Hand-over note, after the visit to the module builder

The customer builds steering and arm modules for a large maker of educational robot kits. They need a standard-size 180 degree hobby servo with a lead and a push-on arm. Volume is 200,000 a year. The kit maker reopens prices yearly, so they want 6 dollars ex works in year one and 3% less each year after. Bought parts must be common types that a second source can supply.

Ratings:
- Stall torque 0.41 N m at 6 V and 0.34 N m at 4.8 V; speed 500 degrees a second at 6 V.
- At the arm's outermost hole: 2.5 kg for a moment at 6 V, 0.8 kg held continuously. That hole must be at least 14 mm from the axis. Links end in 1.2 mm wire.
- Free play at the arm under 2 degrees with the motor at rest.
- Mass under 45 g without the lead.

Fit, all fixed by their module:
- Bay opening 20.5 x 40.5 mm, 32 mm deep below the mounting face, with an 8 mm wide slot for the lead at one end. The recess for the tabs is 55 mm long.
- Standard mounting: four 4.4 mm holes on 10 x 48.8 mm, open to the ends through 2.5 mm slots.
- Output axis 10 mm from the middle, towards the lead. Standard 25-tooth spline, 5.9 mm across, ending 14.5 mm above the mounting face. Their lid is 20 mm above that face.
- They add the arm's 2.6 x 8 tapping screw themselves.

Electrical: 4.8 to 6 V, 1.5 A per channel, command pulses of 0.5 to 2.5 ms. Three-core lead, at least 250 mm, with a JR socket. A 10 N tug must not reach the solder joints.

Use is indoors and dry, 0 to 40 °C, by children and teachers.

Our side: moulding with our own toolroom, presses, small turning and gear cutting, die cutting, a circuit-board line and hand assembly. Suppliers cover castings, sintered parts, springs, motors, bearings, cable and fasteners.

**Design reasoning**

**What the arm asks of the motor**

The outer hole sets the arm: 0.41 N m / (2.5 kg x 9.81) = 16.7 mm at most. I put it at 16.4 mm, above the 14 mm minimum. The momentary load there is 25 N.

A 16 x 17.5 mm brushed motor is a common size that stands upright in the bay. It runs at 19,200 rpm and gives 3 mN m at 1 A. The output needs 500 degrees a second, or 83 rpm, so the ratio may be up to 230. I choose 214. Speed is then 19,200 / 214 = 90 rpm, or 537 degrees a second unloaded. Allowing for a little voltage loss, the motor draws 0.975 A, and at 0.92 per stage the torque is 3 x 0.975 x 214 x 0.92⁴ = 0.45 N m. At 4.8 V it is 0.36 N m.

**Four stages on three axes**

Three stages would need about 6:1 each. The last wheel can be only about 17 mm across inside this case, so its pinion would be 2.8 mm across, with teeth near module 0.28. The output's 53 N on a 4.4 mm face would then load them at 43 N/mm² of face times module. Four stages let the last one be 12 to 33 teeth at module 0.5, which brings that down to 25.

Four stages each on a new axis, in line, would take 9 + 9 + 9 + 11.25 = 38.25 mm. Only 20.25 mm lies between the motor and output axes. So the train folds back: the second gear turns on the motor's axis, and the first and third share a pin between. The stages are 11:49, 10:50, 10:35 and 12:33. Wheels that overlap stand at least 0.6 mm apart.

The second gear must sit above the motor pinion on the same axis. A tower on the deck encloses the pinion except on one flat side, where the first gear meets it. The tower carries the second gear's pin, and that gear is a bell over the tower with a bore 6 mm long.

**Teeth that survive a blocked arm**

For strength I take the full 3 mN m. The first gear then passes on 12.3 mN m, the second 56.6 and the third 182. At pinion radii of 1.5, 2.0 and 3.0 mm these are 8.2, 28 and 61 N, on faces of 1.8, 3.0 and 4.4 mm.

Cut metal gears would carry this easily, but they mean four more turned and hobbed pieces in each servo. To keep the price down I avoid them, so these four gears are moulded. I estimate root stresses of 60 to 80 MPa in the last two meshes, still to be tested. Unfilled acetal yields near 67, so the second and output gears are PBT-GF30 and the third is PA6-GF30. The first gear is lightly loaded and stays acetal. Every mesh is an unlike pair. Only the motor pinion is cut, in brass, because it must grip a knurled 1.5 mm shaft.

The third gear's pin carries 61 N from the output wheel and 28 N from the driving pinion, both pushing the same way. The sum, 89 N, acts between supports 10.6 mm apart: 89 x 7.9 x 2.7 / 10.6 = 179 N mm, or about 540 MPa in a 1.5 mm pin. Hardened needle rollers take that, and they are a catalogue type.

**Holding the output shaft without a ball bearing**

The output gear runs on a post on the deck and in a bush in the top cover. The arm's 25 N acts above the bush and levers about the post. With the tooth force added, the bush carries about 57 N. Over 6 x 2.2 mm that is 4.3 MPa, modest for slow, greased nylon. A ball bearing would add cost for capacity that this load doesn't need.

Free play comes mostly from the last stages and the journals. The last two meshes have 0.08 module of backlash and the journals up to 0.06 mm of play. I estimate 1.5 degrees at the arm. The pulse range gives 11 microseconds a degree, so a 20 microsecond dead band is 1.8 degrees and the motor won't hunt inside the play.

A lug on the output gear meets two stops in the cover 8 degrees beyond each end of travel. The potentiometer's 220 degree track covers the resulting 196. Its shaft floats 0.1 mm a side in the gear, and four small ribs turn it, so it doesn't act as a third bearing.

**A case built round one deck**

A two-part case would need a separate gear plate between motor and train. I use three parts instead. The middle one has a deck that holds the motor, both pins, the output post and the potentiometer, so the lower ends of all the gear axes come from one mould. The covers close it above and below. Four 2 x 30 screws run from the bottom cover into the top one, with about 5 mm of full thread.

The case is 20.2 x 40.2 mm at its widest and tapers 0.6 degrees from the mounting face for release. Walls are 1.1 mm, in PA6-GF30.

**What the processes ask**

At 200,000 a year, moulds pay for the case, four gears, bush, arm and grommet. Both rows of teeth on each double gear form in one mould half, so they run true to each other. Gates on the gears and bush lie in dishes or wells, clear of the thrust faces. Bores and journals need 0.01 mm, finer than general moulding, so their core pins are ground to suit the first shots. The motor pinion is turned, then hobbed. The label is die cut, and the board goes through our own line.

**Board, lead and wires**

A 17 x 18 mm board lies beside the motor, under the potentiometer. It is to carry the controller, a regulator and an H-bridge, which aren't in the model yet. Two wires go to the motor and three to the potentiometer, all soldered. The lead is three 26 AWG cores, about 290 mm outside the case, with a JR socket. It leaves through a soft grommet trapped in the bottom seam. The grommet's slot is 0.2 mm smaller than the lead, to grip it.

**Assembly and repair**

1. Press the pins into the deck and the pinion on the motor; glue the motor in from below.
2. Solder lead and potentiometer to the board on the bench. Screw in the potentiometer with the board hanging beside the case, then seat board and grommet and solder the motor.
3. Grease and drop on the first, second and output gears, then the third, whose wheel overhangs the output gear.
4. Press the bush into the top cover and fit the cover.
5. Load the firmware from below, fit the bottom cover and drive the screws.
6. Add the label and arm.

The arm pulls off once its screw is out. Four screws open the case.

**Check against the brief**

- Stall torque: not shown. The sums give 0.45 and 0.36 N m, but the latter has only 6% in hand on a guess. The stage efficiency is to be tested; below 0.91 the motor must be stronger.
- Speed: to be tested. The sum gives 537 degrees a second before friction, and 0.2 mN m of friction at the motor would use up that margin. It would then take a faster motor of equal torque.
- Travel: met, 180 degrees between stops 196 apart.
- Load of 2.5 kg: not shown. The 0.40 N m at 16.4 mm is within the 0.45, but tooth strength is to be tested, warm as well as cold; weak teeth need wider faces.
- Holding 0.8 kg: to be tested. It needs 0.13 N m, about 0.28 A, so 0.28² x 6 ohm = 0.5 W heats the motor.
- Outer hole: met, 16.4 mm. Its 1.4 mm bore takes the wire.
- Free play: 1.5 degrees estimated, to be tested.
- Mass: met, about 38 g.
- Bay: met, 20.2 x 40.2 mm and 28.7 mm deep. The grommet's flange is 6.6 mm wide in the 8 mm slot. Tabs span 54.4 mm.
- Mounting holes, output axis and spline: met as given.
- Lid: met; the arm's top is 16.6 mm above the mounting face.
- Supply: open. Stall takes about 1 A of the 1.5 A, but a reversal at full speed nearly 12 V / 6 ohm = 2 A; the firmware, not part of this design, must limit it. Pulse range: to be tested with the firmware.
- Blocked arm: not shown. It heats the motor with 6 W; a cut-out time safe for children must be worked out.
- Lead: length and socket met; the 10 N tug is to be tested, since only the grommet's squeeze resists it. If the lead slips, add a clamp inside.
- Temperature: to be tested. At 0 °C the acetal bore loses about 0.003 of its 0.03 mm play.
- Second sources: met for the socket. To be tested with suppliers for the lengths of the pins and case screws, the motor's knurled shaft and the potentiometer's fixing ear.
- Price: not costed. Before release it must be, against 6 dollars and 3% less each year. Moulded gears, the plain bush and the single deck serve it.

Of four weak spots, the first three stay open. There is no clutch, so forcing the arm against a powered motor can strip teeth. Children will do that, so add a clutch or stronger gears. The first gear's pinion has only 0.51 mm of acetal under its roots and may be hard to fill. A weld line reaching the second gear's tooth roots would weaken them. A filling study must settle both before moulds are cut. The case has no seals, which suits dry rooms only.

design.py (build123d, millimetres) builds the pieces and their assembly, and ends with product, the parts list, where each made piece names the folder of its shop programs. Its other words: bodies: what moves as one, the first standing still; joins: how the copies of a body hold; joints: a tree, each at 0 in the pose drawn; couples: gears, screws, belts and cables; cables: drawn only; order: each copy with the way it comes from, and how far; show: about six seconds of the product at work; in_place: wound, tied or threaded where it sits; yearly: how many are made in a year; spec: the ratings, loads, sizes and flows of such a product; drives: what moves each axis; tools: tool points with their payload. Part 1 of 2:

FILE: design.py
"""Standard-size 180 degree hobby servo with a plastic gear train, a two-arm horn and a three-core lead."""

import math
from collections import namedtuple

from build123d import *


# Case. Its three parts share one origin, the middle of the base; the motor end is -y.
CASE_W, CASE_L, CORNER_R = 20.2, 40.2, 1.6
LOWER_SEAM_Z, UPPER_SEAM_Z, SEAM_R = 6.9, 24.5, 0.2
DRAFT = 0.6
WALL, RIB, INSIDE_R = 1.1, 1.0, 0.4

# Fits. Core pins for bores, seats and journals are ground to trial shots, and hold them within 0.01
FIT = 0.05  # a side, between mouldings that locate each other
SLIP = 0.1  # on the diameter, in plain seats
PILOT_PLAY = 0.04  # on the diameter, where the motor and the potentiometer are centred
PIN_PLAY = 0.03  # on the diameter, a gear on its pin
JOURNAL_PLAY = 0.06  # on the diameter, the output gear on the deck's post and in the bush
PIN_PRESS, BUSH_PRESS = 0.015, 0.04  # on the diameter, the pins in the deck and the bush in the cover
UNIT_PLAY = 0.04  # inside bought units
END_PLAY = 0.1  # at each thrust face
FLOOR_GAP = 0.3  # past the end of a post, a shaft or the motor
FACE_GAP = 0.6  # between wheels that overlap; end play and tilt take 0.4 of it at most
GAP = 0.2
LEAD_IN, SMALL_LEAD_IN = 0.3, 0.15
GATE_WELL_D, GATE_WELL_DEPTH = 1.3, 0.4  # a pin gate tears off below the face

# Case screws
SCREW_X, SCREW_Y = 7.7, 17.7
SCREW_D, SCREW_L, SCREW_PITCH = 2.0, 30.0, 0.8
SCREW_HEAD_D, SCREW_HEAD_H, CROSS_W = 3.0, 0.6, 0.45  # JCIS 10-70 pan head, type 1
SCREW_SEAT_D, SCREW_SEAT_Z = SCREW_HEAD_D + SLIP, 1.2
SCREW_CLEAR_D = 2.2
SCREW_WAIST_D, SCREW_WAIST_Z = 2.1, 16.0  # the middle case's holes taper from both ends
PILOT_D, PILOT_TOP_Z = 1.75, 33.0
COLUMN_R = 2.0

# Gear train, 214 to 1, greased. A pinion's profile is shifted out by as much as its wheel's is shifted in.
# Each mesh is an unlike pair: brass pinion, acetal first gear, then glass-filled PBT, nylon and PBT for the second, third and output gears
ROOT_RISE, FULL_ROOT_RISE = 0.25, 0.6  # in modules, from a root's floor to the end of its round; the full one runs into the flanks without a corner
Stage = namedtuple("Stage", "module pinion wheel shift face backlash thinning wheel_root_rise", defaults=[ROOT_RISE])  # backlash in modules: thinning comes off the pinion's teeth, the rest off the wheel's
STAGE_1 = Stage(0.3, 11, 49, 0.4, 1.2, 0.18, 0)  # the brass pinion takes the finest module that is hobbed
STAGE_2 = Stage(0.3, 10, 50, 0.5, 1.8, 0.15, -0.05, FULL_ROOT_RISE)  # the acetal pinion takes thickness from the glass-filled wheel
STAGE_3 = Stage(0.4, 10, 35, 0.35, 3.0, 0.08, 0)
STAGE_4 = Stage(0.5, 12, 33, 0.3, 4.4, 0.08, 0.08)
PRESSURE_ANGLE = 20
TOOTH_CHAMFER = 0.25  # on the end of each pinion that slides into mesh

# Axes: C carries the output, B the first and third gears, A the motor and the second gear
AXIS_C = 10.0
AXIS_B = AXIS_C - STAGE_4.module * (STAGE_4.pinion + STAGE_4.wheel) / 2
AXIS_A = AXIS_B - STAGE_3.module * (STAGE_3.pinion + STAGE_3.wheel) / 2
TRAVEL = 180
OVERTRAVEL = 8  # from each end of the commanded travel to its stop

# Pins and double gears
PIN_D, LONG_PIN_L, SHORT_PIN_L = 1.5, 15.8, 9.8  # DIN 5402 needle rollers
LONG_PIN_Z, SHORT_PIN_Z = 20.1, 26.8
PIN_RUN_D, PIN_GRIP_D, PIN_GUIDE_D = PIN_D + PIN_PLAY, PIN_D - PIN_PRESS, PIN_D + 0.01  # in the gears, the deck and the cover
PIN_BOSS_R, LONG_PIN_BOSS_R = 1.7, 2.0
GEAR_1_Z, GEAR_1_DISH, GEAR_1_HUB_R = 22.8, 0.3, 2.4
GEAR_2_Z = GEAR_1_Z + STAGE_1.face + FACE_GAP
GEAR_3_Z = GEAR_2_Z + STAGE_2.face + FACE_GAP
GEAR_1_H = GEAR_3_Z - END_PLAY - GEAR_1_Z
GEAR_3_H, GEAR_3_HUB_H, GEAR_3_DISH = STAGE_4.face + FACE_GAP + STAGE_3.face, 6.2, 1.9
GEAR_2_H = GEAR_3_Z + GEAR_3_H - GEAR_2_Z
GEAR_2_HUB_R, GEAR_2_HUB_H, GEAR_2_BORE_Z = 2.7, GEAR_2_H - STAGE_3.face - FACE_GAP, 4.4
BELL_R, BELL_T, BELL_H = 4.65, 1.0, 5.7
GEAR_RIM = 1.1  # under the teeth's roots
GEAR_1_GATE_R, GEAR_2_GATE_R, GEAR_3_GATE_R = 3.4, 4.7, 3.3
GEAR_2_GATES, GEAR_2_DISH_EDGE_R = 3, 0.3
PINION_Z, PINION_H = 21.8, 2.6

# Bottom cover
BASE_BEVEL, FOOT_R, FOOT_EDGE_R = 0.8, 2.05, 0.2
FLOOR = 1.2
LIP_T, LIP_H, LIP_DRAFT = 1.0, 1.0, 3
MOTOR_RIB_OFFSET, MOTOR_RIB_L = 4.2, 7.0

# Middle case
DECK_Z, DECK_UNDER_Z, DECK_RIB_H = 22.4, 21.3, 0.8
RIM_T, RIM_Z, RIM_GAP_W, RIM_GAP_L = 0.9, 25.5, 13.6, 6.0
BAY_START_Y, PARTITION_T = -5.2, 0.9
TOWER_R, TOWER_FLAT, TOWER_Z = 3.4, 1.4, GEAR_2_Z + GEAR_2_BORE_Z - END_PLAY  # the first gear drops past its flat
PINION_ROOM_R, PINION_ROOM_Z = 2.4, 25.6
POST_R, POST_FLAT, POST_Z = 4.0, 3.4, 25.0  # the deck's boss under the output gear
POST_JOURNAL_D, POST_JOURNAL_Z = 5.2, 28.6
POT_RING_H = 2.5
LEDGE_YS, LEDGE_X, LEDGE_W, LEDGE_T = (2.0, 12.5), 8.35, 1.5, 1.2

# Top cover
TAB_Z, TAB_T, TAB_EDGE_R = 28.7, 2.5, 0.2
TAB_W, TAB_SPAN, TAB_R = 18.6, 54.4, 3.0
MOUNT_D, MOUNT_PITCH_X, MOUNT_PITCH_Y, MOUNT_SLOT = 4.4, 10.0, 48.8, 2.5  # standard servo mounting pattern
TAB_RIB_T, TAB_RIB_ROOT_H, TAB_RIB_TIP_H, TAB_RIB_R = 1.4, 1.5, 0.5, 12
EAVE_Z, EAVE_R, RIDGE_Z, RIDGE_YS = 34.3, 0.4, 36.9, (0.0, 14.5)
ROOF_Z, ROOF_W, ROOF_FOOT_W, ROOF_EDGE_R = 37.6, 17.8, 18.8, 0.25
LABEL_ROOF_YS, LABEL_ROOF_FOOT_YS, LABEL_ROOF_R = (-16.5, -3.4), (-17.9, -3.2), 1.0
SHAFT_ROOF_YS, SHAFT_ROOF_FOOT_YS, SHAFT_ROOF_R = (-2.4, 17.9), (-2.6, 19.7), 0.6
TONGUE_Y, TONGUE_R, NOTCH_R = -3.6, 2.7, 3.6
RING_D, RING_Z, RING_DRAFT, SHAFT_HOLE_D = 12.8, 38.9, 3, 6.5
LABEL_W, LABEL_L, LABEL_T, LABEL_R, LABEL_Y = 16.2, 10.6, 0.15, 1.0, -9.9
ROOF_T, ROOF_POCKET_W, ROOF_POCKET_R = 1.2, 15.4, 0.8
LABEL_POCKET_YS, SHAFT_POCKET_YS = (-15.3, -4.7), (1.2, 14.0)
STOP_FROM_R, STOP_L, STOP_T, STOP_Z = 5.2, 4.4, 2.6, 32.0

# Output gear and bush
SPLINE_TEETH, SPLINE_D, SPLINE_ROOT_D = 25, 5.9, 5.4  # 25T servo spline
SPLINE_Z, SPLINE_TOP_Z, SPLINE_CHAMFER = 39.1, 43.2, 0.35
SHAFT_PILOT_D, SHAFT_PILOT_DEPTH, SHAFT_SINK_D = 2.2, 8.5, 3.0  # takes a 2.6 x 8 tapping screw when a link is bolted on
OUTPUT_Z = POST_Z + END_PLAY
OUTPUT_HUB_R, OUTPUT_HUB_H, OUTPUT_WEB, SHOULDER_R, OUTPUT_GATE_R = 4.3, GEAR_3_Z - OUTPUT_Z, 1.8, 3.75, 5.4
LUG_W, LUG_R, LUG_Z = 2.6, 6.9, 34.2
BUSH_ID, BUSH_OD, BUSH_H, BUSH_Z, BUSH_GATE_R = 6.0, 10.0, 2.5, 35.5, 3.95
JOURNAL_D = BUSH_ID - JOURNAL_PLAY  # pressing the bush in takes about 0.025 of the play

# Horn
HORN_ANGLE = -90 + 4.5 * 360 / SPLINE_TEETH  # pushed on four and a half serrations from the case's axis
HORN_HUB_D, HORN_ARM_Z, HORN_T, HORN_EDGE_R = 8.8, 3.3, 2.2, 0.3
HORN_DISC_D, HORN_ROOT_R, HORN_TIP_R = 13.0, 5.0, 2.8
HORN_HOLES, HORN_HOLE_D, HORN_FIRST_HOLE, HORN_HOLE_PITCH = 4, 1.4, 7.4, 3.0
HORN_REACH = HORN_FIRST_HOLE + (HORN_HOLES - 1) * HORN_HOLE_PITCH
HORN_RECESS_D, HORN_FLOOR, HORN_SCREW_D = 6.0, 0.8, 3.0
HORN_RING_D, HORN_RING_H, HORN_GROOVE_D, HORN_GROOVE_DEPTH = 7.4, 0.3, 8.8, 0.4
HORN_SOCKET_H, HORN_GRIP, HORN_LEAD_IN = 3.7, 0.01, 0.5  # a thumb seats it with about 35 N
HORN_Z = SPLINE_TOP_Z - HORN_SOCKET_H

# Motor
MOTOR_D, MOTOR_L, MOTOR_Z, MOTOR_EDGE_R = 16.0, 17.5, 20.0, 1.0
MOTOR_BOSS_D, MOTOR_BOSS_H, MOTOR_TAIL_H, MOTOR_SHAFT_D = 5.0, 1.5, 1.0, 1.5
MOTOR_LUG_X, MOTOR_LUG_L, MOTOR_LUG_H, SOLDER_LUG_W = 5.6, 2.4, 1.0, 0.8
KNURL_RIDGES, KNURL_D, KNURL_GROOVE, KNURL_L = 12, 1.56, 0.23, 2.0  # only the crests bite into the pinion's bore

# Potentiometer
POT_D, POT_H, POT_COLLAR_D, POT_COLLAR_H = 11.4, 5.0, 4.4, 2.4
POT_SHAFT_D, POT_FLATS, POT_FLAT_Z, POT_SHAFT_Z, POT_SHAFT_DEPTH = 3.0, 1.8, 27.9, 32.0, 4.0
POT_FLOAT = 0.1  # a side, round the shaft in the output gear's slot
POT_RIB_R, POT_RIB_PITCH, POT_RIB_CRUSH, POT_RIB_L, POT_RIB_RAMP = 0.4, 1.2, 0.015, 1.5, 0.8
POT_EAR_OFFSET, POT_EAR_R, POT_EAR_T = 7.7, 1.9, 0.8
POT_LUG_PITCH, POT_LUG_Y, POT_LUG_L, POT_LUG_H = 2.4, 3.2, 2.0, 1.4
POT_SCREW_L, POT_SCREW_HEAD_D, POT_SCREW_HEAD_H = 6.0, 3.8, 1.66
POT_SCREW_Y = AXIS_C - POT_EAR_OFFSET
POT_BASE_Z = DECK_UNDER_Z - POT_H

# Control board and inner wires
BOARD_W, BOARD_L, BOARD_T, BOARD_Y, BOARD_Z = 17.0, 18.0, 1.0, 8.1, 10.0
BOARD_NOTCH_W, BOARD_NOTCH_L, BOARD_NOTCH_R = 3.1, 1.6, 0.6
LEAD_PAD_PITCH, LEAD_PAD_Y, WIRE_PAD_Y = 2.0, 4.8, -7.4
LEAD_PADS = [(k * LEAD_PAD_PITCH, LEAD_PAD_Y) for k in (-1, 0, 1)]  # pulse, plus, ground
POT_PADS = [(k * POT_LUG_PITCH, WIRE_PAD_Y) for k in (-1, 0, 1)]  # reference, wiper, ground
MOTOR_PADS = [(k * MOTOR_LUG_X, WIRE_PAD_Y) for k in (1, -1)]
LEAD_HOLE_D, WIRE_HOLE_D = 0.9, 0.7
WIRE_D, WIRE_BEND_R = 0.8, 2.6  # 28 AWG
COIL_Y, COIL_PITCH, ARCH_Z, ARCH_HEADING = 7.4, 1.0, 18.1, 43  # slack in the potentiometer's wires

# Grommet
FLANGE_W, FLANGE_H, FLANGE_T, FLANGE_R, FLANGE_EDGE_R = 6.6, 4.2, 1.3, 0.5, 0.25
NOSE_W, NOSE_H, NOSE_L, NOSE_TIP_W, NOSE_TIP_H, NOSE_TIP_R = 6.0, 3.6, 4.8, 5.2, 2.4, 0.9
NECK_W, NECK_H, NECK_L, INNER_FLANGE_T = 5.4, 3.4, WALL + 2 * FIT, 0.9
NOTCH_H, LEAD_SQUEEZE = 3.0, 0.2  # the seam squeezes the neck, and the grommet the lead
GROMMET_Z = LOWER_SEAM_Z - NOTCH_H / 2

# Lead, socket and the band round the hank
CORE_D = 1.4  # 26 AWG
SOCKET_PITCH, SOCKET_PIN, SOCKET_L, SOCKET_W, SOCKET_T = 2.54, 0.64, 14.0, 7.7, 2.6  # JR servo socket
SOCKET_BACK_L, SOCKET_BACK_W, SOCKET_BACK_T, SOCKET_KEY = 5.0, 8.0, 3.0, 0.5
CAVITY, MOUTH, MOUTH_WALL, MOUTH_TAPER = 1.8, 1.6, 0.8, 20
LATCH_FROM, LATCH_L, LATCH_W, LATCH_WINDOW_L = 5.2, 3.2, 1.1, 5.0
CONTACT_L, CONTACT_BOX_L, CONTACT_T = 11.0, 5.0, 0.15
CONTACT_X = SOCKET_L - MOUTH_WALL - CONTACT_L
SOCKET_AT, SOCKET_HEADING = (12.4, 47.2), 215
BAND_AT, BAND_HEADING, BAND_CORD, BAND_PITCH, BAND_TURNS = (39.2, 48.9), -15, 1.2, 1.0, 3
STRANDS, STRAND_PITCH = 4, 1.5
BAND_Z, LYING_Z = BAND_CORD + 1.5 * CORE_D, 1.5 * CORE_D + 0.3  # height of the middle core in the band, and at the loops' ends

ON_BASE = (Align.CENTER, Align.CENTER, Align.MIN)
HANGING = (Align.CENTER, Align.CENTER, Align.MAX)
SLOPE = math.tan(math.radians(DRAFT))


def level(z):
    return Plane.XY.offset(z)


def inset(z):
    """How far the draft has drawn the case's outside in at height z; it is widest under the tabs."""
    return abs(z - TAB_Z) * SLOPE


def polar(radius, angle):
    return radius * math.cos(angle), radius * math.sin(angle)


def screw_places():
    return GridLocations(2 * SCREW_X, 2 * SCREW_Y, 2, 2)


def ledge_places(x):
    return Locations(*[(side * x, y) for side in (1, -1) for y in LEDGE_YS])


def drafted(outline, start, end, angle=DRAFT, end_r=0):
    """A prism of the outline from z = start to z = end that narrows on its way; end_r rounds the edge of its far end."""
    with BuildPart() as prism:
        extrude(level(start) * outline, end - start, dir=(0, 0, 1))
        sides = [face for face in prism.faces() if abs(face.normal_at().Z) < 0.5]
        draft(sides, Plane((0, 0, start), z_dir=(0, 0, end - start)), angle)
        if end_r:
            fillet(prism.faces().sort_by(Axis.Z)[-1 if end > start else 0].edges(), end_r)
    return prism.part


def bore(diameter, start, end, lead_in=LEAD_IN, through=False):
    """A bore from its chamfered mouth at z = start to z = end; a through bore is chamfered at both."""
    radius, step = diameter / 2, math.copysign(lead_in, end - start)
    far = [(radius, end - step), (radius + lead_in, end)] if through else [(radius, end)]
    with BuildPart() as tool:
        with BuildSketch(Plane.XZ):
            Polygon((0, start), (radius + lead_in, start), (radius, start + step), *far, (0, end), align=None)
        revolve(axis=Axis.Z)
    return tool.part


def disc(radius):
    with BuildSketch() as outline:
        Circle(radius)
    return outline.sketch


def flatted(radius, flat_y):
    """A disc that is cut off beyond y = flat_y."""
    with BuildSketch() as outline:
        Circle(radius)
        with Locations((0, flat_y + math.copysign(radius, flat_y))):
            Rectangle(2 * radius, 2 * radius, mode=Mode.SUBTRACT)
    return outline.sketch


def oblong(x, y):
    with BuildSketch() as outline:
        Rectangle(x, y)
    return outline.sketch


def patch(width, ys, radius):
    """A rounded rectangle on the case's centre line, between two values of y."""
    with BuildSketch() as outline:
        with Locations((0, sum(ys) / 2)):
            RectangleRounded(width, ys[1] - ys[0], radius)
    return outline.sketch


def case_outline(inward):
    with BuildSketch() as outline:
        RectangleRounded(CASE_W - 2 * inward, CASE_L - 2 * inward, CORNER_R - inward)
    return outline.sketch


def room_outline(inward, column_r=COLUMN_R, corner_r=INSIDE_R + GAP):
    """The inside of a case part, with a column for the screw in each corner."""
    half_w, half_l = CASE_W / 2 - inward, CASE_L / 2 - inward
    with BuildSketch() as outline:
        Rectangle(2 * half_w, 2 * half_l)
        with GridLocations(2 * (SCREW_X + column_r), 2 * (SCREW_Y + column_r), 2, 2):
            RectangleRounded(4 * column_r, 4 * column_r, column_r, mode=Mode.SUBTRACT)
        if corner_r:
            fillet([v for v in outline.vertices() if math.isclose(abs(v.X), half_w) or math.isclose(abs(v.Y), half_l)], corner_r)
    return outline.sketch


def bay_outline(inward, pocket_r):
    """The board's bay in the middle case: its room."""
    with BuildSketch() as outline:
        add(room_outline(inward))
        with Locations((0, BAY_START_Y)):
            Rectangle(CASE_W, CASE_L, align=(Align.CENTER, Align.MAX), mode=Mode.SUBTRACT)
        with Locations((0, AXIS_A)):
            Circle(pocket_r + PARTITION_T, mode=Mode.SUBTRACT)
    return outline.sketch


def over_gable(drop):
    """Side view of all that lies above the top cover's gable, lowered by drop."""
    end = CASE_L / 2
    line = [(-end, EAVE_Z), (RIDGE_YS[0], RIDGE_Z), (RIDGE_YS[1], RIDGE_Z), (end, EAVE_Z), (end, SPLINE_TOP_Z), (-end, SPLINE_TOP_Z)]
    with BuildSketch(Plane.YZ) as outline:
        Polygon(*[(y, z - drop) for y, z in line], align=None)
    return outline.sketch


def lead_slot():
    with BuildSketch(Plane.XZ) as outline:
        SlotOverall(3 * CORE_D - LEAD_SQUEEZE, CORE_D - LEAD_SQUEEZE)
    return outline.sketch


def root_radius(module, count, shift):
    return module * (count / 2 - 1.25 + shift)


def tip_radius(module, count, shift):
    return module * (count / 2 + 1 + shift)


def spur_outline(module, count, shift, thinning, phase, root_rise=ROOT_RISE):
    """Involute teeth with round roots. phase 0 puts a tooth on +x, 0.5 a gap."""
    pressure = math.radians(PRESSURE_ANGLE)
    base = module * count / 2 * math.cos(pressure)
    tip = tip_radius(module, count, shift)
    root = root_radius(module, count, shift)
    foot = max(base, root + root_rise * module)

    def half_angle(radius):
        roll = math.acos(base / radius)
        at_pitch = (math.pi / 2 + 2 * shift * math.tan(pressure) - thinning) / count
        return at_pitch + math.tan(pressure) - pressure - math.tan(roll) + roll

    pitch = 2 * math.pi / count
    with BuildSketch() as outline:
        with BuildLine():
            for k in range(count):
                middle = (k + phase) * pitch
                rising, falling = ([polar(r, middle + side * half_angle(r)) for r in (foot, (foot + tip) / 2, tip)] for side in (-1, 1))
                ThreePointArc(*rising)
                Line(rising[-1], falling[-1])
                ThreePointArc(*reversed(falling))
                ThreePointArc(falling[0], polar(root, middle + pitch / 2), polar(foot, middle + pitch - half_angle(foot)))
        make_face()
    return outline.sketch


def pinion_teeth(stage, start, end):
    """The stage's pinion from z = start to its chamfered end."""
    tip, step = tip_radius(stage.module, stage.pinion, stage.shift), math.copysign(TOOTH_CHAMFER + GAP, end - start)
    with BuildPart() as teeth:
        extrude(level(start) * spur_outline(stage.module, stage.pinion, stage.shift, stage.thinning, 0), end - start, dir=(0, 0, 1))
        with BuildSketch(Plane.XZ):
            Polygon((tip - TOOTH_CHAMFER, end), (tip + GAP, end), (tip + GAP, end - step), align=None)
        revolve(axis=Axis.Z, mode=Mode.SUBTRACT)
    return teeth.part


def wheel_outline(stage):
    return spur_outline(stage.module, stage.wheel, -stage.shift, stage.backlash - stage.thinning, 0.5, stage.wheel_root_rise)


def wheel_room(stage):
    """The outline that the case keeps free round the stage's wheel."""
    return disc(tip_radius(stage.module, stage.wheel, -stage.shift) + 2 * GAP)


def rim_radius(stage):
    return root_radius(stage.module, stage.wheel, -stage.shift) - GEAR_RIM


def gate_well(radius, face_z, way):
    """The dimple for a pin gate, at that radius in the face at face_z; way is 1 if it reaches up from there."""
    return Pos(radius, 0) * drafted(disc(GATE_WELL_D / 2), face_z, face_z + way * GATE_WELL_DEPTH, 10)


def spline_outline(under, phase):
    """The 25 serrations, smaller in diameter by under."""
    pitch = 2 * math.pi / SPLINE_TEETH
    tooth = [(SPLINE_ROOT_D, -0.4), (SPLINE_D, -0.1), (SPLINE_D, 0.1), (SPLINE_ROOT_D, 0.4)]
    with BuildSketch() as outline:
        Polygon(*[polar((d - under) / 2, (k + phase + part) * pitch) for k in range(SPLINE_TEETH) for d, part in tooth], align=None)
    return outline.sketch


def make_bottom_cover():
    inner = inset(LOWER_SEAM_Z) + WALL
    lip_x = CASE_W / 2 - inner - FIT - LIP_T / 2
    lip_from, lip_to = BAY_START_Y + FIT, SCREW_Y - COLUMN_R - INSIDE_R - GAP
    with BuildPart() as cover:
        add(drafted(case_outline(inset(LOWER_SEAM_Z)), LOWER_SEAM_Z, 0))
        chamfer(cover.faces().sort_by(Axis.Z)[0].edges(), BASE_BEVEL)
        # A round foot at each corner keeps the full height beside the bevel
        with screw_places():
            add(drafted(disc(FOOT_R), 2 * BASE_BEVEL, 0, end_r=FOOT_EDGE_R))
        # Tray
        add(drafted(room_outline(inner), LOWER_SEAM_Z, FLOOR, end_r=INSIDE_R), mode=Mode.SUBTRACT)
        # Each column widens round its screw's head
        with BuildPart():
            with screw_places():
                add(drafted(disc(SCREW_SEAT_D / 2 + RIB), FLOOR, SCREW_SEAT_Z + RIB))
            extrude(case_outline(inner - WALL / 2), LOWER_SEAM_Z, mode=Mode.INTERSECT)
        # Side lips locate the middle case; posts on them carry the board
        with Locations((0, (lip_from + lip_to) / 2)):
            with GridLocations(2 * lip_x + WALL / 2, 0, 2, 1):
                add(drafted(oblong(LIP_T + WALL / 2 + GAP, lip_to - lip_from + GAP), FLOOR, LOWER_SEAM_Z))
            with GridLocations(2 * lip_x, 0, 2, 1):
                add(drafted(oblong(LIP_T, lip_to - lip_from), LOWER_SEAM_Z, LOWER_SEAM_Z + LIP_H, LIP_DRAFT))
        with ledge_places(lip_x):
            add(drafted(oblong(LIP_T, 2 * RIB), LOWER_SEAM_Z, BOARD_Z - END_PLAY))
        # Two ribs back the motor
        with Locations((0, AXIS_A)), GridLocations(0, 2 * MOTOR_RIB_OFFSET, 1, 2):
            add(drafted(oblong(MOTOR_RIB_L, RIB), FLOOR, MOTOR_Z - MOTOR_L - FLOOR_GAP))
        # Notch for the grommet
        with Locations((0, CASE_L / 2 - WALL, GROMMET_Z)):
            Box(NECK_W, 3 * WALL, NOTCH_H, mode=Mode.SUBTRACT)
        # Screw seats
        with Locations(Plane.XY.reverse()), screw_places():
            CounterBoreHole(SCREW_CLEAR_D / 2, SCREW_SEAT_D / 2, SCREW_SEAT_Z)
    return cover.part


def make_middle_case():
    inner = inset(LOWER_SEAM_Z) + WALL
    pocket_r = (MOTOR_D + SLIP) / 2 + (MOTOR_Z - LOWER_SEAM_Z) * SLOPE
    rim_inward = inset(UPPER_SEAM_Z) + WALL + FIT
    collar_top = DECK_UNDER_Z + POT_COLLAR_H + GAP
    with BuildPart() as case:
        add(drafted(case_outline(inset(UPPER_SEAM_Z)), UPPER_SEAM_Z, LOWER_SEAM_Z, end_r=SEAM_R))
        # The rim round the gear deck locates the top cover; it is open at the motor end for the second gear
        add(drafted(room_outline(rim_inward, COLUMN_R + FIT), UPPER_SEAM_Z, RIM_Z, LIP_DRAFT))
        add(drafted(room_outline(rim_inward + RIM_T, COLUMN_R + FIT + RIM_T, 0), RIM_Z, DECK_Z), mode=Mode.SUBTRACT)
        with Locations((0, (RIM_GAP_L - CASE_L) / 2)):
            add(drafted(oblong(RIM_GAP_W, RIM_GAP_L), RIM_Z, UPPER_SEAM_Z), mode=Mode.SUBTRACT)
        with Locations((0, AXIS_A)):
            add(drafted(wheel_room(STAGE_2), UPPER_SEAM_Z, DECK_Z), mode=Mode.SUBTRACT)
        # Board bay and motor pocket
        add(drafted(bay_outline(inner, pocket_r), LOWER_SEAM_Z, DECK_UNDER_Z, end_r=INSIDE_R), mode=Mode.SUBTRACT)
        with Locations((0, AXIS_A)):
            add(drafted(disc(pocket_r), LOWER_SEAM_Z, DECK_UNDER_Z, end_r=INSIDE_R), mode=Mode.SUBTRACT)
        # Under the deck: the motor's seat with three ribs, and the boss of the long pin, which follows the can's round edge
        with BuildSketch(level(DECK_UNDER_Z)):
            with Locations((0, AXIS_A)):
                Circle(TOWER_R)
                Rectangle(MOTOR_D + RIB, RIB)
                Rectangle(RIB, (MOTOR_D + RIB) / 2, align=(Align.CENTER, Align.MAX))
        extrude(amount=MOTOR_Z - DECK_UNDER_Z)
        with BuildPart():
            with BuildSketch(level(DECK_UNDER_Z)):
                with Locations((0, (AXIS_B + POT_SCREW_Y) / 2)):
                    SlotCenterToCenter(POT_SCREW_Y - AXIS_B, 2 * PIN_BOSS_R, rotation=90)
            extrude(amount=LONG_PIN_Z - FLOOR - DECK_UNDER_Z)
            with Locations((0, AXIS_A)):
                add(drafted(disc(pocket_r), LOWER_SEAM_Z, MOTOR_Z, end_r=MOTOR_EDGE_R - GAP), mode=Mode.SUBTRACT)
        # The potentiometer's ring and screw boss, and the board's ledges
        with BuildSketch(level(DECK_UNDER_Z)):
            with Locations((0, AXIS_C)):
                Circle(POT_D / 2 + SLIP + RIB)
                Circle(POT_D / 2 + SLIP, mode=Mode.SUBTRACT)
        extrude(amount=-POT_RING_H)
        with Locations((0, POT_SCREW_Y)):
            add(drafted(disc(POT_EAR_R), DECK_UNDER_Z, POT_BASE_Z + POT_EAR_T))
        with ledge_places(LEDGE_X):
            add(drafted(oblong(LEDGE_W, LEDGE_T), DECK_UNDER_Z, BOARD_Z + BOARD_T + END_PLAY))
        # On the deck: motor tower, thrust faces, and the output post with its ribs
        with Locations((0, AXIS_A)):
            add(drafted(flatted(TOWER_R, TOWER_FLAT), DECK_Z, TOWER_Z, end_r=SMALL_LEAD_IN))
        with Locations((0, AXIS_B, DECK_Z)):
            Cylinder(PIN_BOSS_R, GEAR_1_Z - END_PLAY - DECK_Z, align=ON_BASE)
        with Locations((0, AXIS_C, DECK_Z)):
            add(drafted(flatted(POST_R, -POST_FLAT), 0, POST_Z - DECK_Z))
            Cylinder(POST_JOURNAL_D / 2, POST_JOURNAL_Z - DECK_Z, align=ON_BASE)
        chamfer(case.edges().filter_by_position(Axis.Z, POST_JOURNAL_Z - GAP, POST_JOURNAL_Z + GAP), LEAD_IN)
        with BuildSketch(level(DECK_Z)):
            with Locations((0, AXIS_C)):
                Rectangle(CASE_W - 2 * rim_inward - RIM_T, RIB)
                Rectangle(RIB, CASE_L / 2 - AXIS_C - rim_inward - RIM_T / 2, align=(Align.CENTER, Align.MIN))
        extrude(amount=DECK_RIB_H)
        # Pilot for the motor's bearing boss, and room for its pinion, which stands out through the tower's flat
        with Locations((0, AXIS_A)):
            add(bore(MOTOR_BOSS_D + PILOT_PLAY, MOTOR_Z, MOTOR_Z + MOTOR_BOSS_H + GAP), mode=Mode.SUBTRACT)
            add(drafted(disc(PINION_ROOM_R), MOTOR_Z, PINION_ROOM_Z), mode=Mode.SUBTRACT)
        # Pin sockets, potentiometer bores and screw holes
        with Locations((0, AXIS_A)):
            add(bore(PIN_GRIP_D, TOWER_Z, SHORT_PIN_Z, SMALL_LEAD_IN), mode=Mode.SUBTRACT)
        with Locations((0, AXIS_B)):
            add(bore(PIN_GRIP_D, GEAR_1_Z - END_PLAY, LONG_PIN_Z), mode=Mode.SUBTRACT)
        with Locations((0, AXIS_C)):
            add(bore(POT_COLLAR_D + PILOT_PLAY, DECK_UNDER_Z, collar_top), mode=Mode.SUBTRACT)
            add(bore(POT_SHAFT_D + 2 * POT_FLOAT, collar_top, POST_JOURNAL_Z), mode=Mode.SUBTRACT)
        with Locations((0, POT_SCREW_Y)):
            add(bore(PILOT_D, POT_BASE_Z + POT_EAR_T, DECK_Z, SMALL_LEAD_IN), mode=Mode.SUBTRACT)
        with screw_places():
            for mouth_z in (LOWER_SEAM_Z, UPPER_SEAM_Z):
                add(drafted(disc(SCREW_WAIST_D / 2 + abs(mouth_z - SCREW_WAIST_Z) * SLOPE), mouth_z, SCREW_WAIST_Z), mode=Mode.SUBTRACT)
    return case.part


def roof_plate(foot_ys, top_ys, radius):
    """One of the two raised plates on the gable, with sloping sides."""
    with BuildPart() as plate:
        loft([level(EAVE_Z) * patch(ROOF_FOOT_W, foot_ys, radius), level(ROOF_Z) * patch(ROOF_W, top_ys, radius)], ruled=True)
        fillet(plate.faces().sort_by(Axis.Z)[-1].edges(), ROOF_EDGE_R)
    return plate.part


def make_top_cover():
    inner = inset(UPPER_SEAM_Z) + WALL
    tab_top = TAB_Z + TAB_T
    pocket_z = ROOF_Z - ROOF_T
    wheel_top = GEAR_3_Z + GEAR_3_H
    with BuildPart() as cover:
        add(drafted(case_outline(0), TAB_Z, ROOF_Z))
        extrude(over_gable(0), CASE_W, both=True, mode=Mode.SUBTRACT)
        gable = [edge for face in cover.faces() if face.normal_at().Z > 0.5 for edge in face.edges()]
        fillet([edge for edge in gable if gable.count(edge) == 1], EAVE_R)
        add(drafted(case_outline(0), TAB_Z, UPPER_SEAM_Z, end_r=SEAM_R))
        # Roof plates: the label's has a round tongue, the shaft's a notch round it
        with BuildPart():
            add(roof_plate(SHAFT_ROOF_FOOT_YS, SHAFT_ROOF_YS, SHAFT_ROOF_R))
            with Locations((0, TONGUE_Y, EAVE_Z)):
                Cylinder(NOTCH_R, ROOF_Z - EAVE_Z, align=ON_BASE, mode=Mode.SUBTRACT)
        add(roof_plate(LABEL_ROOF_FOOT_YS, LABEL_ROOF_YS, LABEL_ROOF_R))
        with Locations((0, TONGUE_Y, EAVE_Z)):
            Cylinder(TONGUE_R, ROOF_Z - EAVE_Z, align=ON_BASE)
        with BuildSketch(level(ROOF_Z)):
            with Locations((0, LABEL_Y)):
                RectangleRounded(LABEL_W + GAP, LABEL_L + GAP, LABEL_R + GAP / 2)
        extrude(amount=-LABEL_T, mode=Mode.SUBTRACT)
        # Ring round the shaft
        with Locations((0, AXIS_C)):
            add(drafted(disc(RING_D / 2), ROOF_Z, RING_Z, RING_DRAFT, EAVE_R))
        # Mounting tabs with keyhole slots
        with BuildPart() as tabs:
            with BuildSketch(level(TAB_Z)):
                RectangleRounded(TAB_W, TAB_SPAN, TAB_R)
            extrude(amount=TAB_T)
            fillet(tabs.faces().sort_by(Axis.Z)[-1].edges(), TAB_EDGE_R)
            with BuildSketch(level(TAB_Z)):
                with GridLocations(MOUNT_PITCH_X, MOUNT_PITCH_Y, 2, 2):
                    Circle(MOUNT_D / 2)
                with GridLocations(MOUNT_PITCH_X, TAB_SPAN, 2, 2):
                    Rectangle(MOUNT_SLOT, MOUNT_D)
            extrude(amount=TAB_T, mode=Mode.SUBTRACT)
        # A low arched rib on each tab
        with BuildSketch(Plane.YZ):
            with BuildLine():
                root, tip = (CASE_L / 2 - GAP, tab_top + TAB_RIB_ROOT_H), (MOUNT_PITCH_Y / 2, tab_top + TAB_RIB_TIP_H)
                Polyline(root, (root[0], tab_top), (tip[0], tab_top), tip)
                RadiusArc(root, tip, TAB_RIB_R)
            make_face()
            mirror(about=Plane.YZ)
        extrude(amount=TAB_RIB_T / 2, both=True)
        # Gear room
        with BuildPart(mode=Mode.SUBTRACT):
            add(drafted(room_outline(inner), UPPER_SEAM_Z, RIDGE_Z))
            extrude(over_gable(ROOF_T), CASE_W, both=True, mode=Mode.SUBTRACT)
            add(drafted(patch(ROOF_POCKET_W, LABEL_POCKET_YS, ROOF_POCKET_R), STOP_Z, pocket_z - LABEL_T, end_r=INSIDE_R))
            add(drafted(patch(ROOF_POCKET_W, SHAFT_POCKET_YS, ROOF_POCKET_R), STOP_Z, pocket_z, end_r=INSIDE_R))
            with Locations((0, AXIS_C)):
                add(drafted(disc(BUSH_OD / 2 + WALL), STOP_Z, BUSH_Z))
        # Bosses with round sockets for the two pins; the long pin's reaches down into the third gear's dish
        with Locations((0, AXIS_A)):
            add(drafted(disc(PIN_BOSS_R), pocket_z, wheel_top + END_PLAY))
            add(bore(PIN_GUIDE_D, wheel_top + END_PLAY, SHORT_PIN_Z + SHORT_PIN_L + END_PLAY, GAP), mode=Mode.SUBTRACT)
        with Locations((0, AXIS_B)):
            add(drafted(wheel_room(STAGE_3), STOP_Z, BUSH_Z), mode=Mode.SUBTRACT)
            add(drafted(disc(LONG_PIN_BOSS_R), pocket_z, GEAR_3_Z + GEAR_3_HUB_H + END_PLAY, end_r=GAP))
            add(bore(PIN_GUIDE_D, GEAR_3_Z + GEAR_3_HUB_H + END_PLAY, LONG_PIN_Z + LONG_PIN_L + END_PLAY), mode=Mode.SUBTRACT)
        # Two stops for the output gear's lug
        for side in (1, -1):
            with Locations(Pos(0, AXIS_C) * Rot(0, 0, -side * OVERTRAVEL) * Pos(side * (STOP_FROM_R + STOP_L / 2), -(LUG_W + STOP_T) / 2)):
                add(drafted(oblong(STOP_L, STOP_T), pocket_z, STOP_Z))
        # Press seat of the bush, and the shaft's hole
        with Locations((0, AXIS_C)):
            add(drafted(disc(BUSH_OD / 2 + WALL), pocket_z, BUSH_Z))
            add(bore(BUSH_OD - BUSH_PRESS, BUSH_Z, BUSH_Z + BUSH_H), mode=Mode.SUBTRACT)
            add(bore(SHAFT_HOLE_D, BUSH_Z + BUSH_H, RING_Z, SMALL_LEAD_IN), mode=Mode.SUBTRACT)
        # Pilot holes for the case screws, cored up to the roof
        with screw_places():
            add(drafted(disc(PILOT_D / 2), UPPER_SEAM_Z, PILOT_TOP_Z), mode=Mode.SUBTRACT)
            add(bore(PILOT_D, UPPER_SEAM_Z, UPPER_SEAM_Z + SCREW_PITCH, SMALL_LEAD_IN), mode=Mode.SUBTRACT)
    return cover.part


def make_label():
    with BuildPart() as label:
        with BuildSketch():
            RectangleRounded(LABEL_W, LABEL_L, LABEL_R)
        extrude(amount=LABEL_T)
    return label.part


def make_motor_pinion():
    with BuildPart() as pinion:
        add(pinion_teeth(STAGE_1, PINION_H, 0))
        add(bore(MOTOR_SHAFT_D, PINION_H, 0, SMALL_LEAD_IN), mode=Mode.SUBTRACT)
    return pinion.part


def make_first_gear():
    with BuildPart() as gear:
        extrude(wheel_outline(STAGE_1), STAGE_1.face)
        # The dish underneath holds the gate
        with BuildSketch():
            Circle(rim_radius(STAGE_1))
            Circle(GEAR_1_HUB_R, mode=Mode.SUBTRACT)
        extrude(amount=GEAR_1_DISH, mode=Mode.SUBTRACT)
        add(pinion_teeth(STAGE_2, STAGE_1.face, GEAR_1_H))
        add(bore(PIN_RUN_D, 0, GEAR_1_H, SMALL_LEAD_IN, through=True), mode=Mode.SUBTRACT)
    return gear.part


def make_second_gear():
    with BuildPart() as gear:
        extrude(wheel_outline(STAGE_2), STAGE_2.face)
        # The bell sits over the motor tower
        add(drafted(disc(BELL_R), 0, BELL_H, end_r=2 * INSIDE_R))
        fillet(gear.edges().filter_by(lambda edge: edge.is_closed).filter_by_position(Axis.Z, GAP, STAGE_2.face + GAP), INSIDE_R)
        add(drafted(disc(BELL_R - BELL_T), 0, BELL_H - BELL_T, end_r=INSIDE_R), mode=Mode.SUBTRACT)
        # A tall hub lengthens the bore; its collar runs on the tower
        add(drafted(disc(PIN_BOSS_R), BELL_H - BELL_T, GEAR_2_BORE_Z))
        add(drafted(disc(GEAR_2_HUB_R), BELL_H, GEAR_2_HUB_H))
        add(pinion_teeth(STAGE_3, GEAR_2_HUB_H, GEAR_2_H))
        add(bore(PIN_RUN_D, GEAR_2_BORE_Z, GEAR_2_H, SMALL_LEAD_IN, through=True), mode=Mode.SUBTRACT)
        # The dish underneath holds a ring of gates, which keeps the weld lines out of the pinion
        add(drafted(disc(rim_radius(STAGE_2)), 0, GATE_WELL_DEPTH, end_r=GEAR_2_DISH_EDGE_R), mode=Mode.SUBTRACT)
    return gear.part


def make_third_gear():
    wheel_z = GEAR_3_H - STAGE_3.face
    with BuildPart() as gear:
        extrude(level(wheel_z) * wheel_outline(STAGE_3), STAGE_3.face)
        # The dish takes the cover's boss, and holds the gate
        add(drafted(disc(rim_radius(STAGE_3)), GEAR_3_H, GEAR_3_H - GEAR_3_DISH, end_r=INSIDE_R), mode=Mode.SUBTRACT)
        # The pinion hangs under the wheel
        add(pinion_teeth(STAGE_4, wheel_z, 0))
        Cylinder(PIN_BOSS_R, GEAR_3_HUB_H, align=ON_BASE)
        add(bore(PIN_RUN_D, 0, GEAR_3_HUB_H, SMALL_LEAD_IN, through=True), mode=Mode.SUBTRACT)
    return gear.part

def make_output_gear():
    wheel_top = OUTPUT_HUB_H + STAGE_4.face
    web_top = OUTPUT_HUB_H + OUTPUT_WEB
    socket_top = POST_JOURNAL_Z + FLOOR_GAP - OUTPUT_Z
    slot_top = POT_SHAFT_Z + END_PLAY + FLOOR_GAP - OUTPUT_Z
    rib_z = POT_SHAFT_Z - POT_RIB_L - OUTPUT_Z
    spline_z, top = SPLINE_Z - OUTPUT_Z, SPLINE_TOP_Z - OUTPUT_Z
    with BuildPart() as gear:
        # Dished wheel on its hub
        extrude(level(OUTPUT_HUB_H) * wheel_outline(STAGE_4), STAGE_4.face)
        add(drafted(disc(rim_radius(STAGE_4)), wheel_top, web_top, 2 * DRAFT, INSIDE_R), mode=Mode.SUBTRACT)
        add(drafted(disc(OUTPUT_HUB_R), OUTPUT_HUB_H, 0, end_r=LEAD_IN))
        add(gate_well(OUTPUT_GATE_R, OUTPUT_HUB_H, 1), mode=Mode.SUBTRACT)
        # Shoulder under the bush, stop lug and journal
        add(drafted(disc(SHOULDER_R), web_top, BUSH_Z - END_PLAY - OUTPUT_Z))
        with Locations((-LUG_R / 2, 0)):
            add(drafted(oblong(LUG_R, LUG_W), web_top, LUG_Z - OUTPUT_Z))
        with Locations((0, 0, web_top)):
            Cylinder(JOURNAL_D / 2, spline_z - web_top, align=ON_BASE)
        # Spline with a chamfered end and a countersunk screw hole
        with BuildPart():
            add(drafted(spline_outline(0, 0.5), spline_z, top))
            with Locations((0, 0, top)):
                Cone(SPLINE_D / 2 - SPLINE_CHAMFER + top, SPLINE_D / 2 - SPLINE_CHAMFER, top, align=HANGING, mode=Mode.INTERSECT)
        add(drafted(disc(SHAFT_PILOT_D / 2), top, top - SHAFT_PILOT_DEPTH), mode=Mode.SUBTRACT)
        with Locations((0, 0, top)):
            Cone(0, SHAFT_SINK_D / 2, SHAFT_SINK_D / 2, align=HANGING, mode=Mode.SUBTRACT)
        # Socket for the deck's post
        add(bore(POST_JOURNAL_D + JOURNAL_PLAY, 0, socket_top), mode=Mode.SUBTRACT)
        # The potentiometer's shaft floats in its slot; four short ramped ribs turn it by its tip, which can follow the journals' play
        with BuildSketch(level(socket_top)):
            Circle(POT_SHAFT_D / 2 + POT_FLOAT)
            Rectangle(POT_FLATS + 2 * POT_FLOAT, 2 * POT_SHAFT_D, mode=Mode.INTERSECT)
        extrude(amount=slot_top - socket_top, mode=Mode.SUBTRACT)
        with Locations((0, 0, rib_z)), GridLocations(POT_FLATS + 2 * (POT_RIB_R - POT_RIB_CRUSH), POT_RIB_PITCH, 2, 2):
            Cylinder(POT_RIB_R, slot_top - rib_z, align=ON_BASE)
            Cone(POT_RIB_R / 2, POT_RIB_R, POT_RIB_RAMP, align=HANGING)
    return gear.part


def make_bush():
    with BuildPart() as bush:
        Cylinder(BUSH_OD / 2, BUSH_H, align=ON_BASE)
        chamfer(bush.edges().filter_by(GeomType.CIRCLE), LEAD_IN)
        add(bore(BUSH_ID, 0, BUSH_H, SMALL_LEAD_IN, through=True), mode=Mode.SUBTRACT)
        add(gate_well(BUSH_GATE_R, BUSH_H, -1), mode=Mode.SUBTRACT)
    return bush.part


def make_horn():
    face_z = HORN_ARM_Z + HORN_T
    with BuildPart() as horn:
        # Two tapered arms, blended into a round middle
        with BuildSketch(level(HORN_ARM_Z)) as plan:
            lean = math.acos((HORN_ROOT_R - HORN_TIP_R) / HORN_REACH)
            root, tip = Vector(polar(HORN_ROOT_R, lean)), Vector(HORN_REACH, 0) + Vector(polar(HORN_TIP_R, lean))
            with PolarLocations(0, 2):
                Polygon((root.X, -root.Y), (tip.X, -tip.Y), tip, root, align=None)
            with PolarLocations(HORN_REACH, 2):
                Circle(HORN_TIP_R)
            Circle(HORN_DISC_D / 2)
            fillet(plan.vertices().filter_by(lambda v: abs(v.X) < HORN_DISC_D / 2 and abs(v.Y) > HORN_TIP_R), HORN_TIP_R)
        extrude(amount=HORN_T)
        fillet(horn.faces().sort_by(Axis.Z)[-1].edges(), HORN_EDGE_R)
        add(drafted(disc(HORN_HUB_D / 2), HORN_ARM_Z, 0))
        # Ring round the screw recess, standing in a shallow groove
        with Locations((0, 0, face_z)):
            Cylinder(HORN_GROOVE_D / 2, HORN_GROOVE_DEPTH, align=HANGING, mode=Mode.SUBTRACT)
        with Locations((0, 0, face_z + HORN_RING_H)):
            Cylinder(HORN_RING_D / 2, HORN_RING_H + HORN_GROOVE_DEPTH, align=HANGING)
            CounterBoreHole(HORN_SCREW_D / 2, HORN_RECESS_D / 2, face_z + HORN_RING_H - HORN_SOCKET_H - HORN_FLOOR)
        with PolarLocations((HORN_FIRST_HOLE + HORN_REACH) / 2, 2), GridLocations(HORN_HOLE_PITCH, 0, HORN_HOLES, 1):
            Hole(HORN_HOLE_D / 2)
        # 25T splined socket, a push fit on the shaft
        add(drafted(spline_outline(HORN_GRIP, 0), SPLINE_Z - HORN_Z, HORN_SOCKET_H), mode=Mode.SUBTRACT)
        Cone(SPLINE_D / 2 + SMALL_LEAD_IN, SPLINE_D / 2 + SMALL_LEAD_IN - HORN_LEAD_IN, HORN_LEAD_IN, align=ON_BASE, mode=Mode.SUBTRACT)
    return horn.part


def make_grommet():
    """Its origin is on the case's outer face; the lead runs along y."""
    with BuildPart() as grommet:
        # Neck and inner flange, caught in the seam
        with BuildSketch(Plane.XZ):
            Rectangle(NECK_W, NECK_H)
        extrude(amount=NECK_L)
        with BuildSketch(Plane.XZ.offset(NECK_L)):
            RectangleRounded(FLANGE_W, FLANGE_H, FLANGE_R)
        extrude(amount=INNER_FLANGE_T)
        # Outer flange and tapered nose
        with BuildSketch(Plane.XZ):
            RectangleRounded(FLANGE_W, FLANGE_H, FLANGE_R)
        extrude(amount=-FLANGE_T)
        fillet(grommet.faces().sort_by(Axis.Y)[-1].edges(), FLANGE_EDGE_R)
        with BuildSketch(Plane.XZ.offset(-FLANGE_T)):
            RectangleRounded(NOSE_W, NOSE_H, FLANGE_R)
        with BuildSketch(Plane.XZ.offset(-FLANGE_T - NOSE_L)):
            RectangleRounded(NOSE_TIP_W, NOSE_TIP_H, NOSE_TIP_R)
        loft(ruled=True)
        extrude(lead_slot(), FLANGE_T + NOSE_L, both=True, mode=Mode.SUBTRACT)
    return grommet.part


def make_control_board():
    with BuildPart() as board:
        with BuildSketch():
            Rectangle(BOARD_W, BOARD_L)
            # Notches for the screw columns
            with Locations((0, BOARD_L / 2)), GridLocations(BOARD_W, 0, 2, 1):
                RectangleRounded(2 * BOARD_NOTCH_W, 2 * BOARD_NOTCH_L, BOARD_NOTCH_R, mode=Mode.SUBTRACT)
        extrude(amount=BOARD_T)
        with Locations(*LEAD_PADS):
            Hole(LEAD_HOLE_D / 2)
        with Locations(*POT_PADS, *MOTOR_PADS):
            Hole(WIRE_HOLE_D / 2)
    return board.part


def make_motor():
    """Can, bearing bosses and solder lugs; the front face is at z = 0."""
    with BuildPart() as motor:
        Cylinder(MOTOR_D / 2, MOTOR_L, align=HANGING)
        fillet(motor.faces().sort_by(Axis.Z)[-1].edges(), MOTOR_EDGE_R)
        Cylinder(MOTOR_BOSS_D / 2, MOTOR_BOSS_H, align=ON_BASE)
        chamfer(motor.faces().sort_by(Axis.Z)[-1].edges(), LEAD_IN)
        with Locations((0, 0, -MOTOR_L)):
            Cylinder(MOTOR_BOSS_D / 2, MOTOR_TAIL_H, align=HANGING)
            with GridLocations(2 * MOTOR_LUG_X, 0, 2, 1):
                Box(SOLDER_LUG_W, MOTOR_LUG_L, MOTOR_LUG_H, align=HANGING)
        with Locations((0, 0, MOTOR_BOSS_H)):
            Hole((MOTOR_SHAFT_D + UNIT_PLAY) / 2)
    return motor.part


def make_motor_shaft():
    """Its tail lies open in the rear bearing, where the press backs it."""
    tip_z = PINION_Z + PINION_H - MOTOR_Z
    with BuildPart() as shaft:
        with Locations((0, 0, tip_z)):
            Cylinder(MOTOR_SHAFT_D / 2, tip_z + MOTOR_L + MOTOR_TAIL_H, align=HANGING)
        chamfer(shaft.edges().filter_by(GeomType.CIRCLE), SMALL_LEAD_IN)
        # Straight knurl under the pinion
        with BuildSketch(level(tip_z - PINION_H / 2)):
            Circle(KNURL_D / 2)
            with PolarLocations(KNURL_D / 2 + KNURL_GROOVE / 2, KNURL_RIDGES):
                Circle(KNURL_GROOVE, mode=Mode.SUBTRACT)
        extrude(amount=KNURL_L / 2, both=True)
    return shaft.part


def make_potentiometer():
    """Body, collar, fixing ear and three solder lugs; the face that lies on the deck is at z = 0."""
    with BuildPart() as pot:
        Cylinder(POT_D / 2, POT_H, align=HANGING)
        chamfer(pot.faces().sort_by(Axis.Z)[-1].edges(), LEAD_IN)
        Cylinder(POT_COLLAR_D / 2, POT_COLLAR_H, align=ON_BASE)
        chamfer(pot.faces().sort_by(Axis.Z)[-1].edges(), LEAD_IN)
        with BuildSketch(level(-POT_H)):
            with Locations((0, -POT_EAR_OFFSET / 2)):
                SlotCenterToCenter(POT_EAR_OFFSET, 2 * POT_EAR_R, rotation=90)
            with Locations((0, -POT_EAR_OFFSET)):
                Circle(SCREW_CLEAR_D / 2, mode=Mode.SUBTRACT)
        extrude(amount=POT_EAR_T)
        with Locations((0, POT_LUG_Y, -POT_H)), GridLocations(POT_LUG_PITCH, 0, 3, 1):
            Box(SOLDER_LUG_W, POT_LUG_L, POT_LUG_H, align=HANGING)
        with Locations((0, 0, POT_COLLAR_H)):
            Hole((POT_SHAFT_D + UNIT_PLAY) / 2, POT_COLLAR_H + POT_SHAFT_DEPTH + UNIT_PLAY)
    return pot.part


def make_potentiometer_shaft():
    top = POT_SHAFT_Z - DECK_UNDER_Z
    with BuildPart() as shaft:
        with Locations((0, 0, top)):
            Cylinder(POT_SHAFT_D / 2, top + POT_SHAFT_DEPTH, align=HANGING)
            with GridLocations(0, POT_FLATS + POT_SHAFT_D, 1, 2):
                Box(POT_SHAFT_D, POT_SHAFT_D, POT_SHAFT_Z - POT_FLAT_Z, align=HANGING, mode=Mode.SUBTRACT)
        chamfer(shaft.faces().sort_by(Axis.Z)[-1].edges(), LEAD_IN)
    return shaft.part


def pin(length):
    with BuildPart() as dowel:
        Cylinder(PIN_D / 2, length, align=ON_BASE)
        chamfer(dowel.edges().filter_by(GeomType.CIRCLE), PIN_D / 10)
    return dowel.part


def make_long_pin():
    return pin(LONG_PIN_L)


def make_short_pin():
    return pin(SHORT_PIN_L)


def tapping_screw(length, head_d, head_h):
    """Pan head with a cross recess; the shank points to -z."""
    point = 0.8 * SCREW_D
    with BuildPart() as screw:
        Cylinder(head_d / 2, head_h, align=ON_BASE)
        fillet(screw.faces().sort_by(Axis.Z)[-1].edges(), head_h / 2)
        Cylinder(SCREW_D / 2, length - point, align=HANGING)
        with Locations((0, 0, point - length)):
            Cone(SCREW_D / 10, SCREW_D / 2, point, align=HANGING)
        with BuildSketch(level(head_h)):
            Rectangle(head_d / 2, CROSS_W)
            Rectangle(CROSS_W, head_d / 2)
        extrude(amount=-0.7 * head_h, mode=Mode.SUBTRACT)
    return screw.part


def make_case_screw():
    return tapping_screw(SCREW_L, SCREW_HEAD_D, SCREW_HEAD_H)


def make_potentiometer_screw():
    return tapping_screw(POT_SCREW_L, POT_SCREW_HEAD_D, POT_SCREW_HEAD_H)


def make_socket_housing():
    """The wires enter at x = 0, the mouths face +x and the latch windows +z."""
    with BuildPart() as housing:
        Box(SOCKET_L, SOCKET_W, SOCKET_T, align=(Align.MIN, Align.CENTER, Align.CENTER))
        # Two chamfered edges key it in a receiver
        chamfer(housing.edges().filter_by(Axis.X).group_by(Axis.Z)[0], SOCKET_KEY)
        with Locations((0, 0, SOCKET_T / 2)):
            Box(SOCKET_BACK_L, SOCKET_BACK_W, SOCKET_BACK_T, align=(Align.MIN, Align.CENTER, Align.MAX))
        with BuildSketch(Plane.YZ):
            with GridLocations(SOCKET_PITCH, 0, 3, 1):
                Rectangle(CAVITY, CAVITY)
        extrude(amount=SOCKET_L - MOUTH_WALL, mode=Mode.SUBTRACT)
        with BuildSketch(Plane.YZ.offset(SOCKET_L)):
            with GridLocations(SOCKET_PITCH, 0, 3, 1):
                Rectangle(MOUTH, MOUTH)
        extrude(amount=-MOUTH_WALL, taper=MOUTH_TAPER, mode=Mode.SUBTRACT)
        # A window with a latch finger over each contact
        with BuildSketch(level(SOCKET_T / 2)):
            with Locations((LATCH_FROM, 0)), GridLocations(0, SOCKET_PITCH, 1, 3):
                Rectangle(LATCH_WINDOW_L, CAVITY, align=(Align.MIN, Align.CENTER))
                Rectangle(LATCH_L, LATCH_W, align=(Align.MIN, Align.CENTER), mode=Mode.SUBTRACT)
        extrude(amount=-SOCKET_T / 2, mode=Mode.SUBTRACT)
    return housing.part


def make_socket_contact():
    side = CAVITY - UNIT_PLAY
    with BuildPart() as contact:
        # Crimp barrel, then the spring box that grips the pin
        with BuildSketch(Plane.YZ):
            Rectangle(side, side)
            Rectangle(side - 2 * CONTACT_T, side - 2 * CONTACT_T, mode=Mode.SUBTRACT)
        extrude(amount=CONTACT_L)
        with BuildSketch(Plane.YZ.offset(CONTACT_L)):
            Rectangle(side, side)
            Rectangle(SOCKET_PIN, side - 2 * CONTACT_T, mode=Mode.SUBTRACT)
        extrude(amount=-CONTACT_BOX_L)
    return contact.part


def make_band():
    """An elastic band round the hank, which runs along x."""
    span, height = (STRANDS - 1) * STRAND_PITCH + CORE_D + BAND_CORD, 3 * CORE_D + BAND_CORD
    with BuildPart() as band:
        with BuildSketch(Plane.YZ, mode=Mode.PRIVATE) as loop:
            RectangleRounded(span, height, (CORE_D + BAND_CORD) / 2)
        with BuildSketch(Plane.XY.shift_origin((0, span / 2, 0))):
            with GridLocations(BAND_PITCH, 0, BAND_TURNS, 1):
                Circle(BAND_CORD / 2)
        sweep(path=loop.sketch.faces()[0].outer_wire())
    return band.part


def heading(angle, rise=0.0):
    return Vector(*polar(1, math.radians(angle)), rise).normalized()


def in_band(strand, way):
    """The station of one of the four strands in the band; way is 0 outward and 180 back."""
    across = heading(BAND_HEADING + 90) * (strand - (STRANDS - 1) / 2) * STRAND_PITCH
    return BAND_AT[0] + across.X, BAND_AT[1] + across.Y, BAND_Z, BAND_HEADING + way


# The lead lies on edge, folded into a hank: x, y, z and heading of its middle core from the grommet to the socket
TWIST = (1.4, 30.8, 5.3, 62)
HANK = [
    (5.6, 36.4, 5.0, 46), (15.5, 43.9, 4.6, 30), (27.5, 47.8, 3.8, 3), in_band(0, 0),
    (49.7, 39.9, 2.9, -34), (62.0, 34.6, LYING_Z, 0), (70.1, 42.4, LYING_Z, 90), (66.0, 50.9, LYING_Z, 141), (57.5, 53.2, 2.6, 185), (47.0, 51.0, 3.1, 186), in_band(3, 180),
    (32.5, 54.3, 3.1, 144), (21.2, 63.0, LYING_Z, 142), (14.7, 62.3, LYING_Z, 230), (15.4, 55.8, LYING_Z, 322), (20.0, 54.2, 2.6, 352), (28.9, 52.5, 3.1, 347), in_band(2, 0),
    (47.0, 48.4, 3.1, 5), (57.8, 50.9, 2.6, 10), (65.0, 49.7, LYING_Z, -39), (68.6, 42.4, LYING_Z, -90), (62.0, 36.1, LYING_Z, 180), (50.5, 41.6, 2.9, 146), in_band(1, 180),
    (26.0, 51.1, 3.4, 174),
]
GROMMET_Y = CASE_L / 2 - inset(LOWER_SEAM_Z) + FIT
SOCKET_PLACE = Pos(*SOCKET_AT, SOCKET_BACK_W / 2) * Rot(0, 0, SOCKET_HEADING) * Rot(90, 0, 0)


def station(point, direction):
    return ["case", [round(v, 2) for v in point], [round(v, 3) for v in direction]]


def lead_core(side, pad, finish):
    """One core of the lead, from its pad to its contact. side is 1 for the pulse, 0 for plus and -1 for ground."""
    half_turned = Vector(TWIST[:3]) + heading(TWIST[3] + 90, 1) * side * CORE_D
    way = [station((pad[0], BOARD_Y + pad[1], BOARD_Z), (0, 0, -1))]
    way += [station((-side * CORE_D, y, GROMMET_Z), (0, 1, 0)) for y in (GROMMET_Y - NECK_L - INNER_FLANGE_T, GROMMET_Y + FLANGE_T + NOSE_L)]
    way += [station(half_turned, heading(TWIST[3] - 6 * side, side / 6))]
    way += [station((x, y, z + side * CORE_D), heading(angle)) for x, y, z, angle in HANK]
    way += [station((SOCKET_PLACE * Pos(depth, side * SOCKET_PITCH, 0)).position, heading(SOCKET_HEADING)) for depth in (0, CONTACT_X + CORE_D)]
    return {"d": CORE_D, "finish": finish, "through": way}


def arched_wire(pad, finish):
    """From an outer lug of the potentiometer, up in an arch beside it and down into the board."""
    foot = Vector(pad[0], BOARD_Y + pad[1], BOARD_Z + BOARD_T)
    lug = Vector(pad[0], AXIS_C + POT_LUG_Y - POT_LUG_L / 2, ARCH_Z - WIRE_BEND_R)
    outward, up = heading(90 - math.copysign(90 - ARCH_HEADING, pad[0])), Vector(0, 0, 1)
    falling = Vector(foot.X, foot.Y, ARCH_Z)
    rising = falling + outward * 2 * WIRE_BEND_R
    run = (rising - up * WIRE_BEND_R - lug).normalized()
    way = [station(lug, run), station(rising - (up + run) * WIRE_BEND_R, run), station(rising, up)]
    way += [station(falling + (outward + up) * WIRE_BEND_R, -outward), station(falling, -up), station(foot, -up)]
    return {"d": WIRE_D, "finish": finish, "through": way}
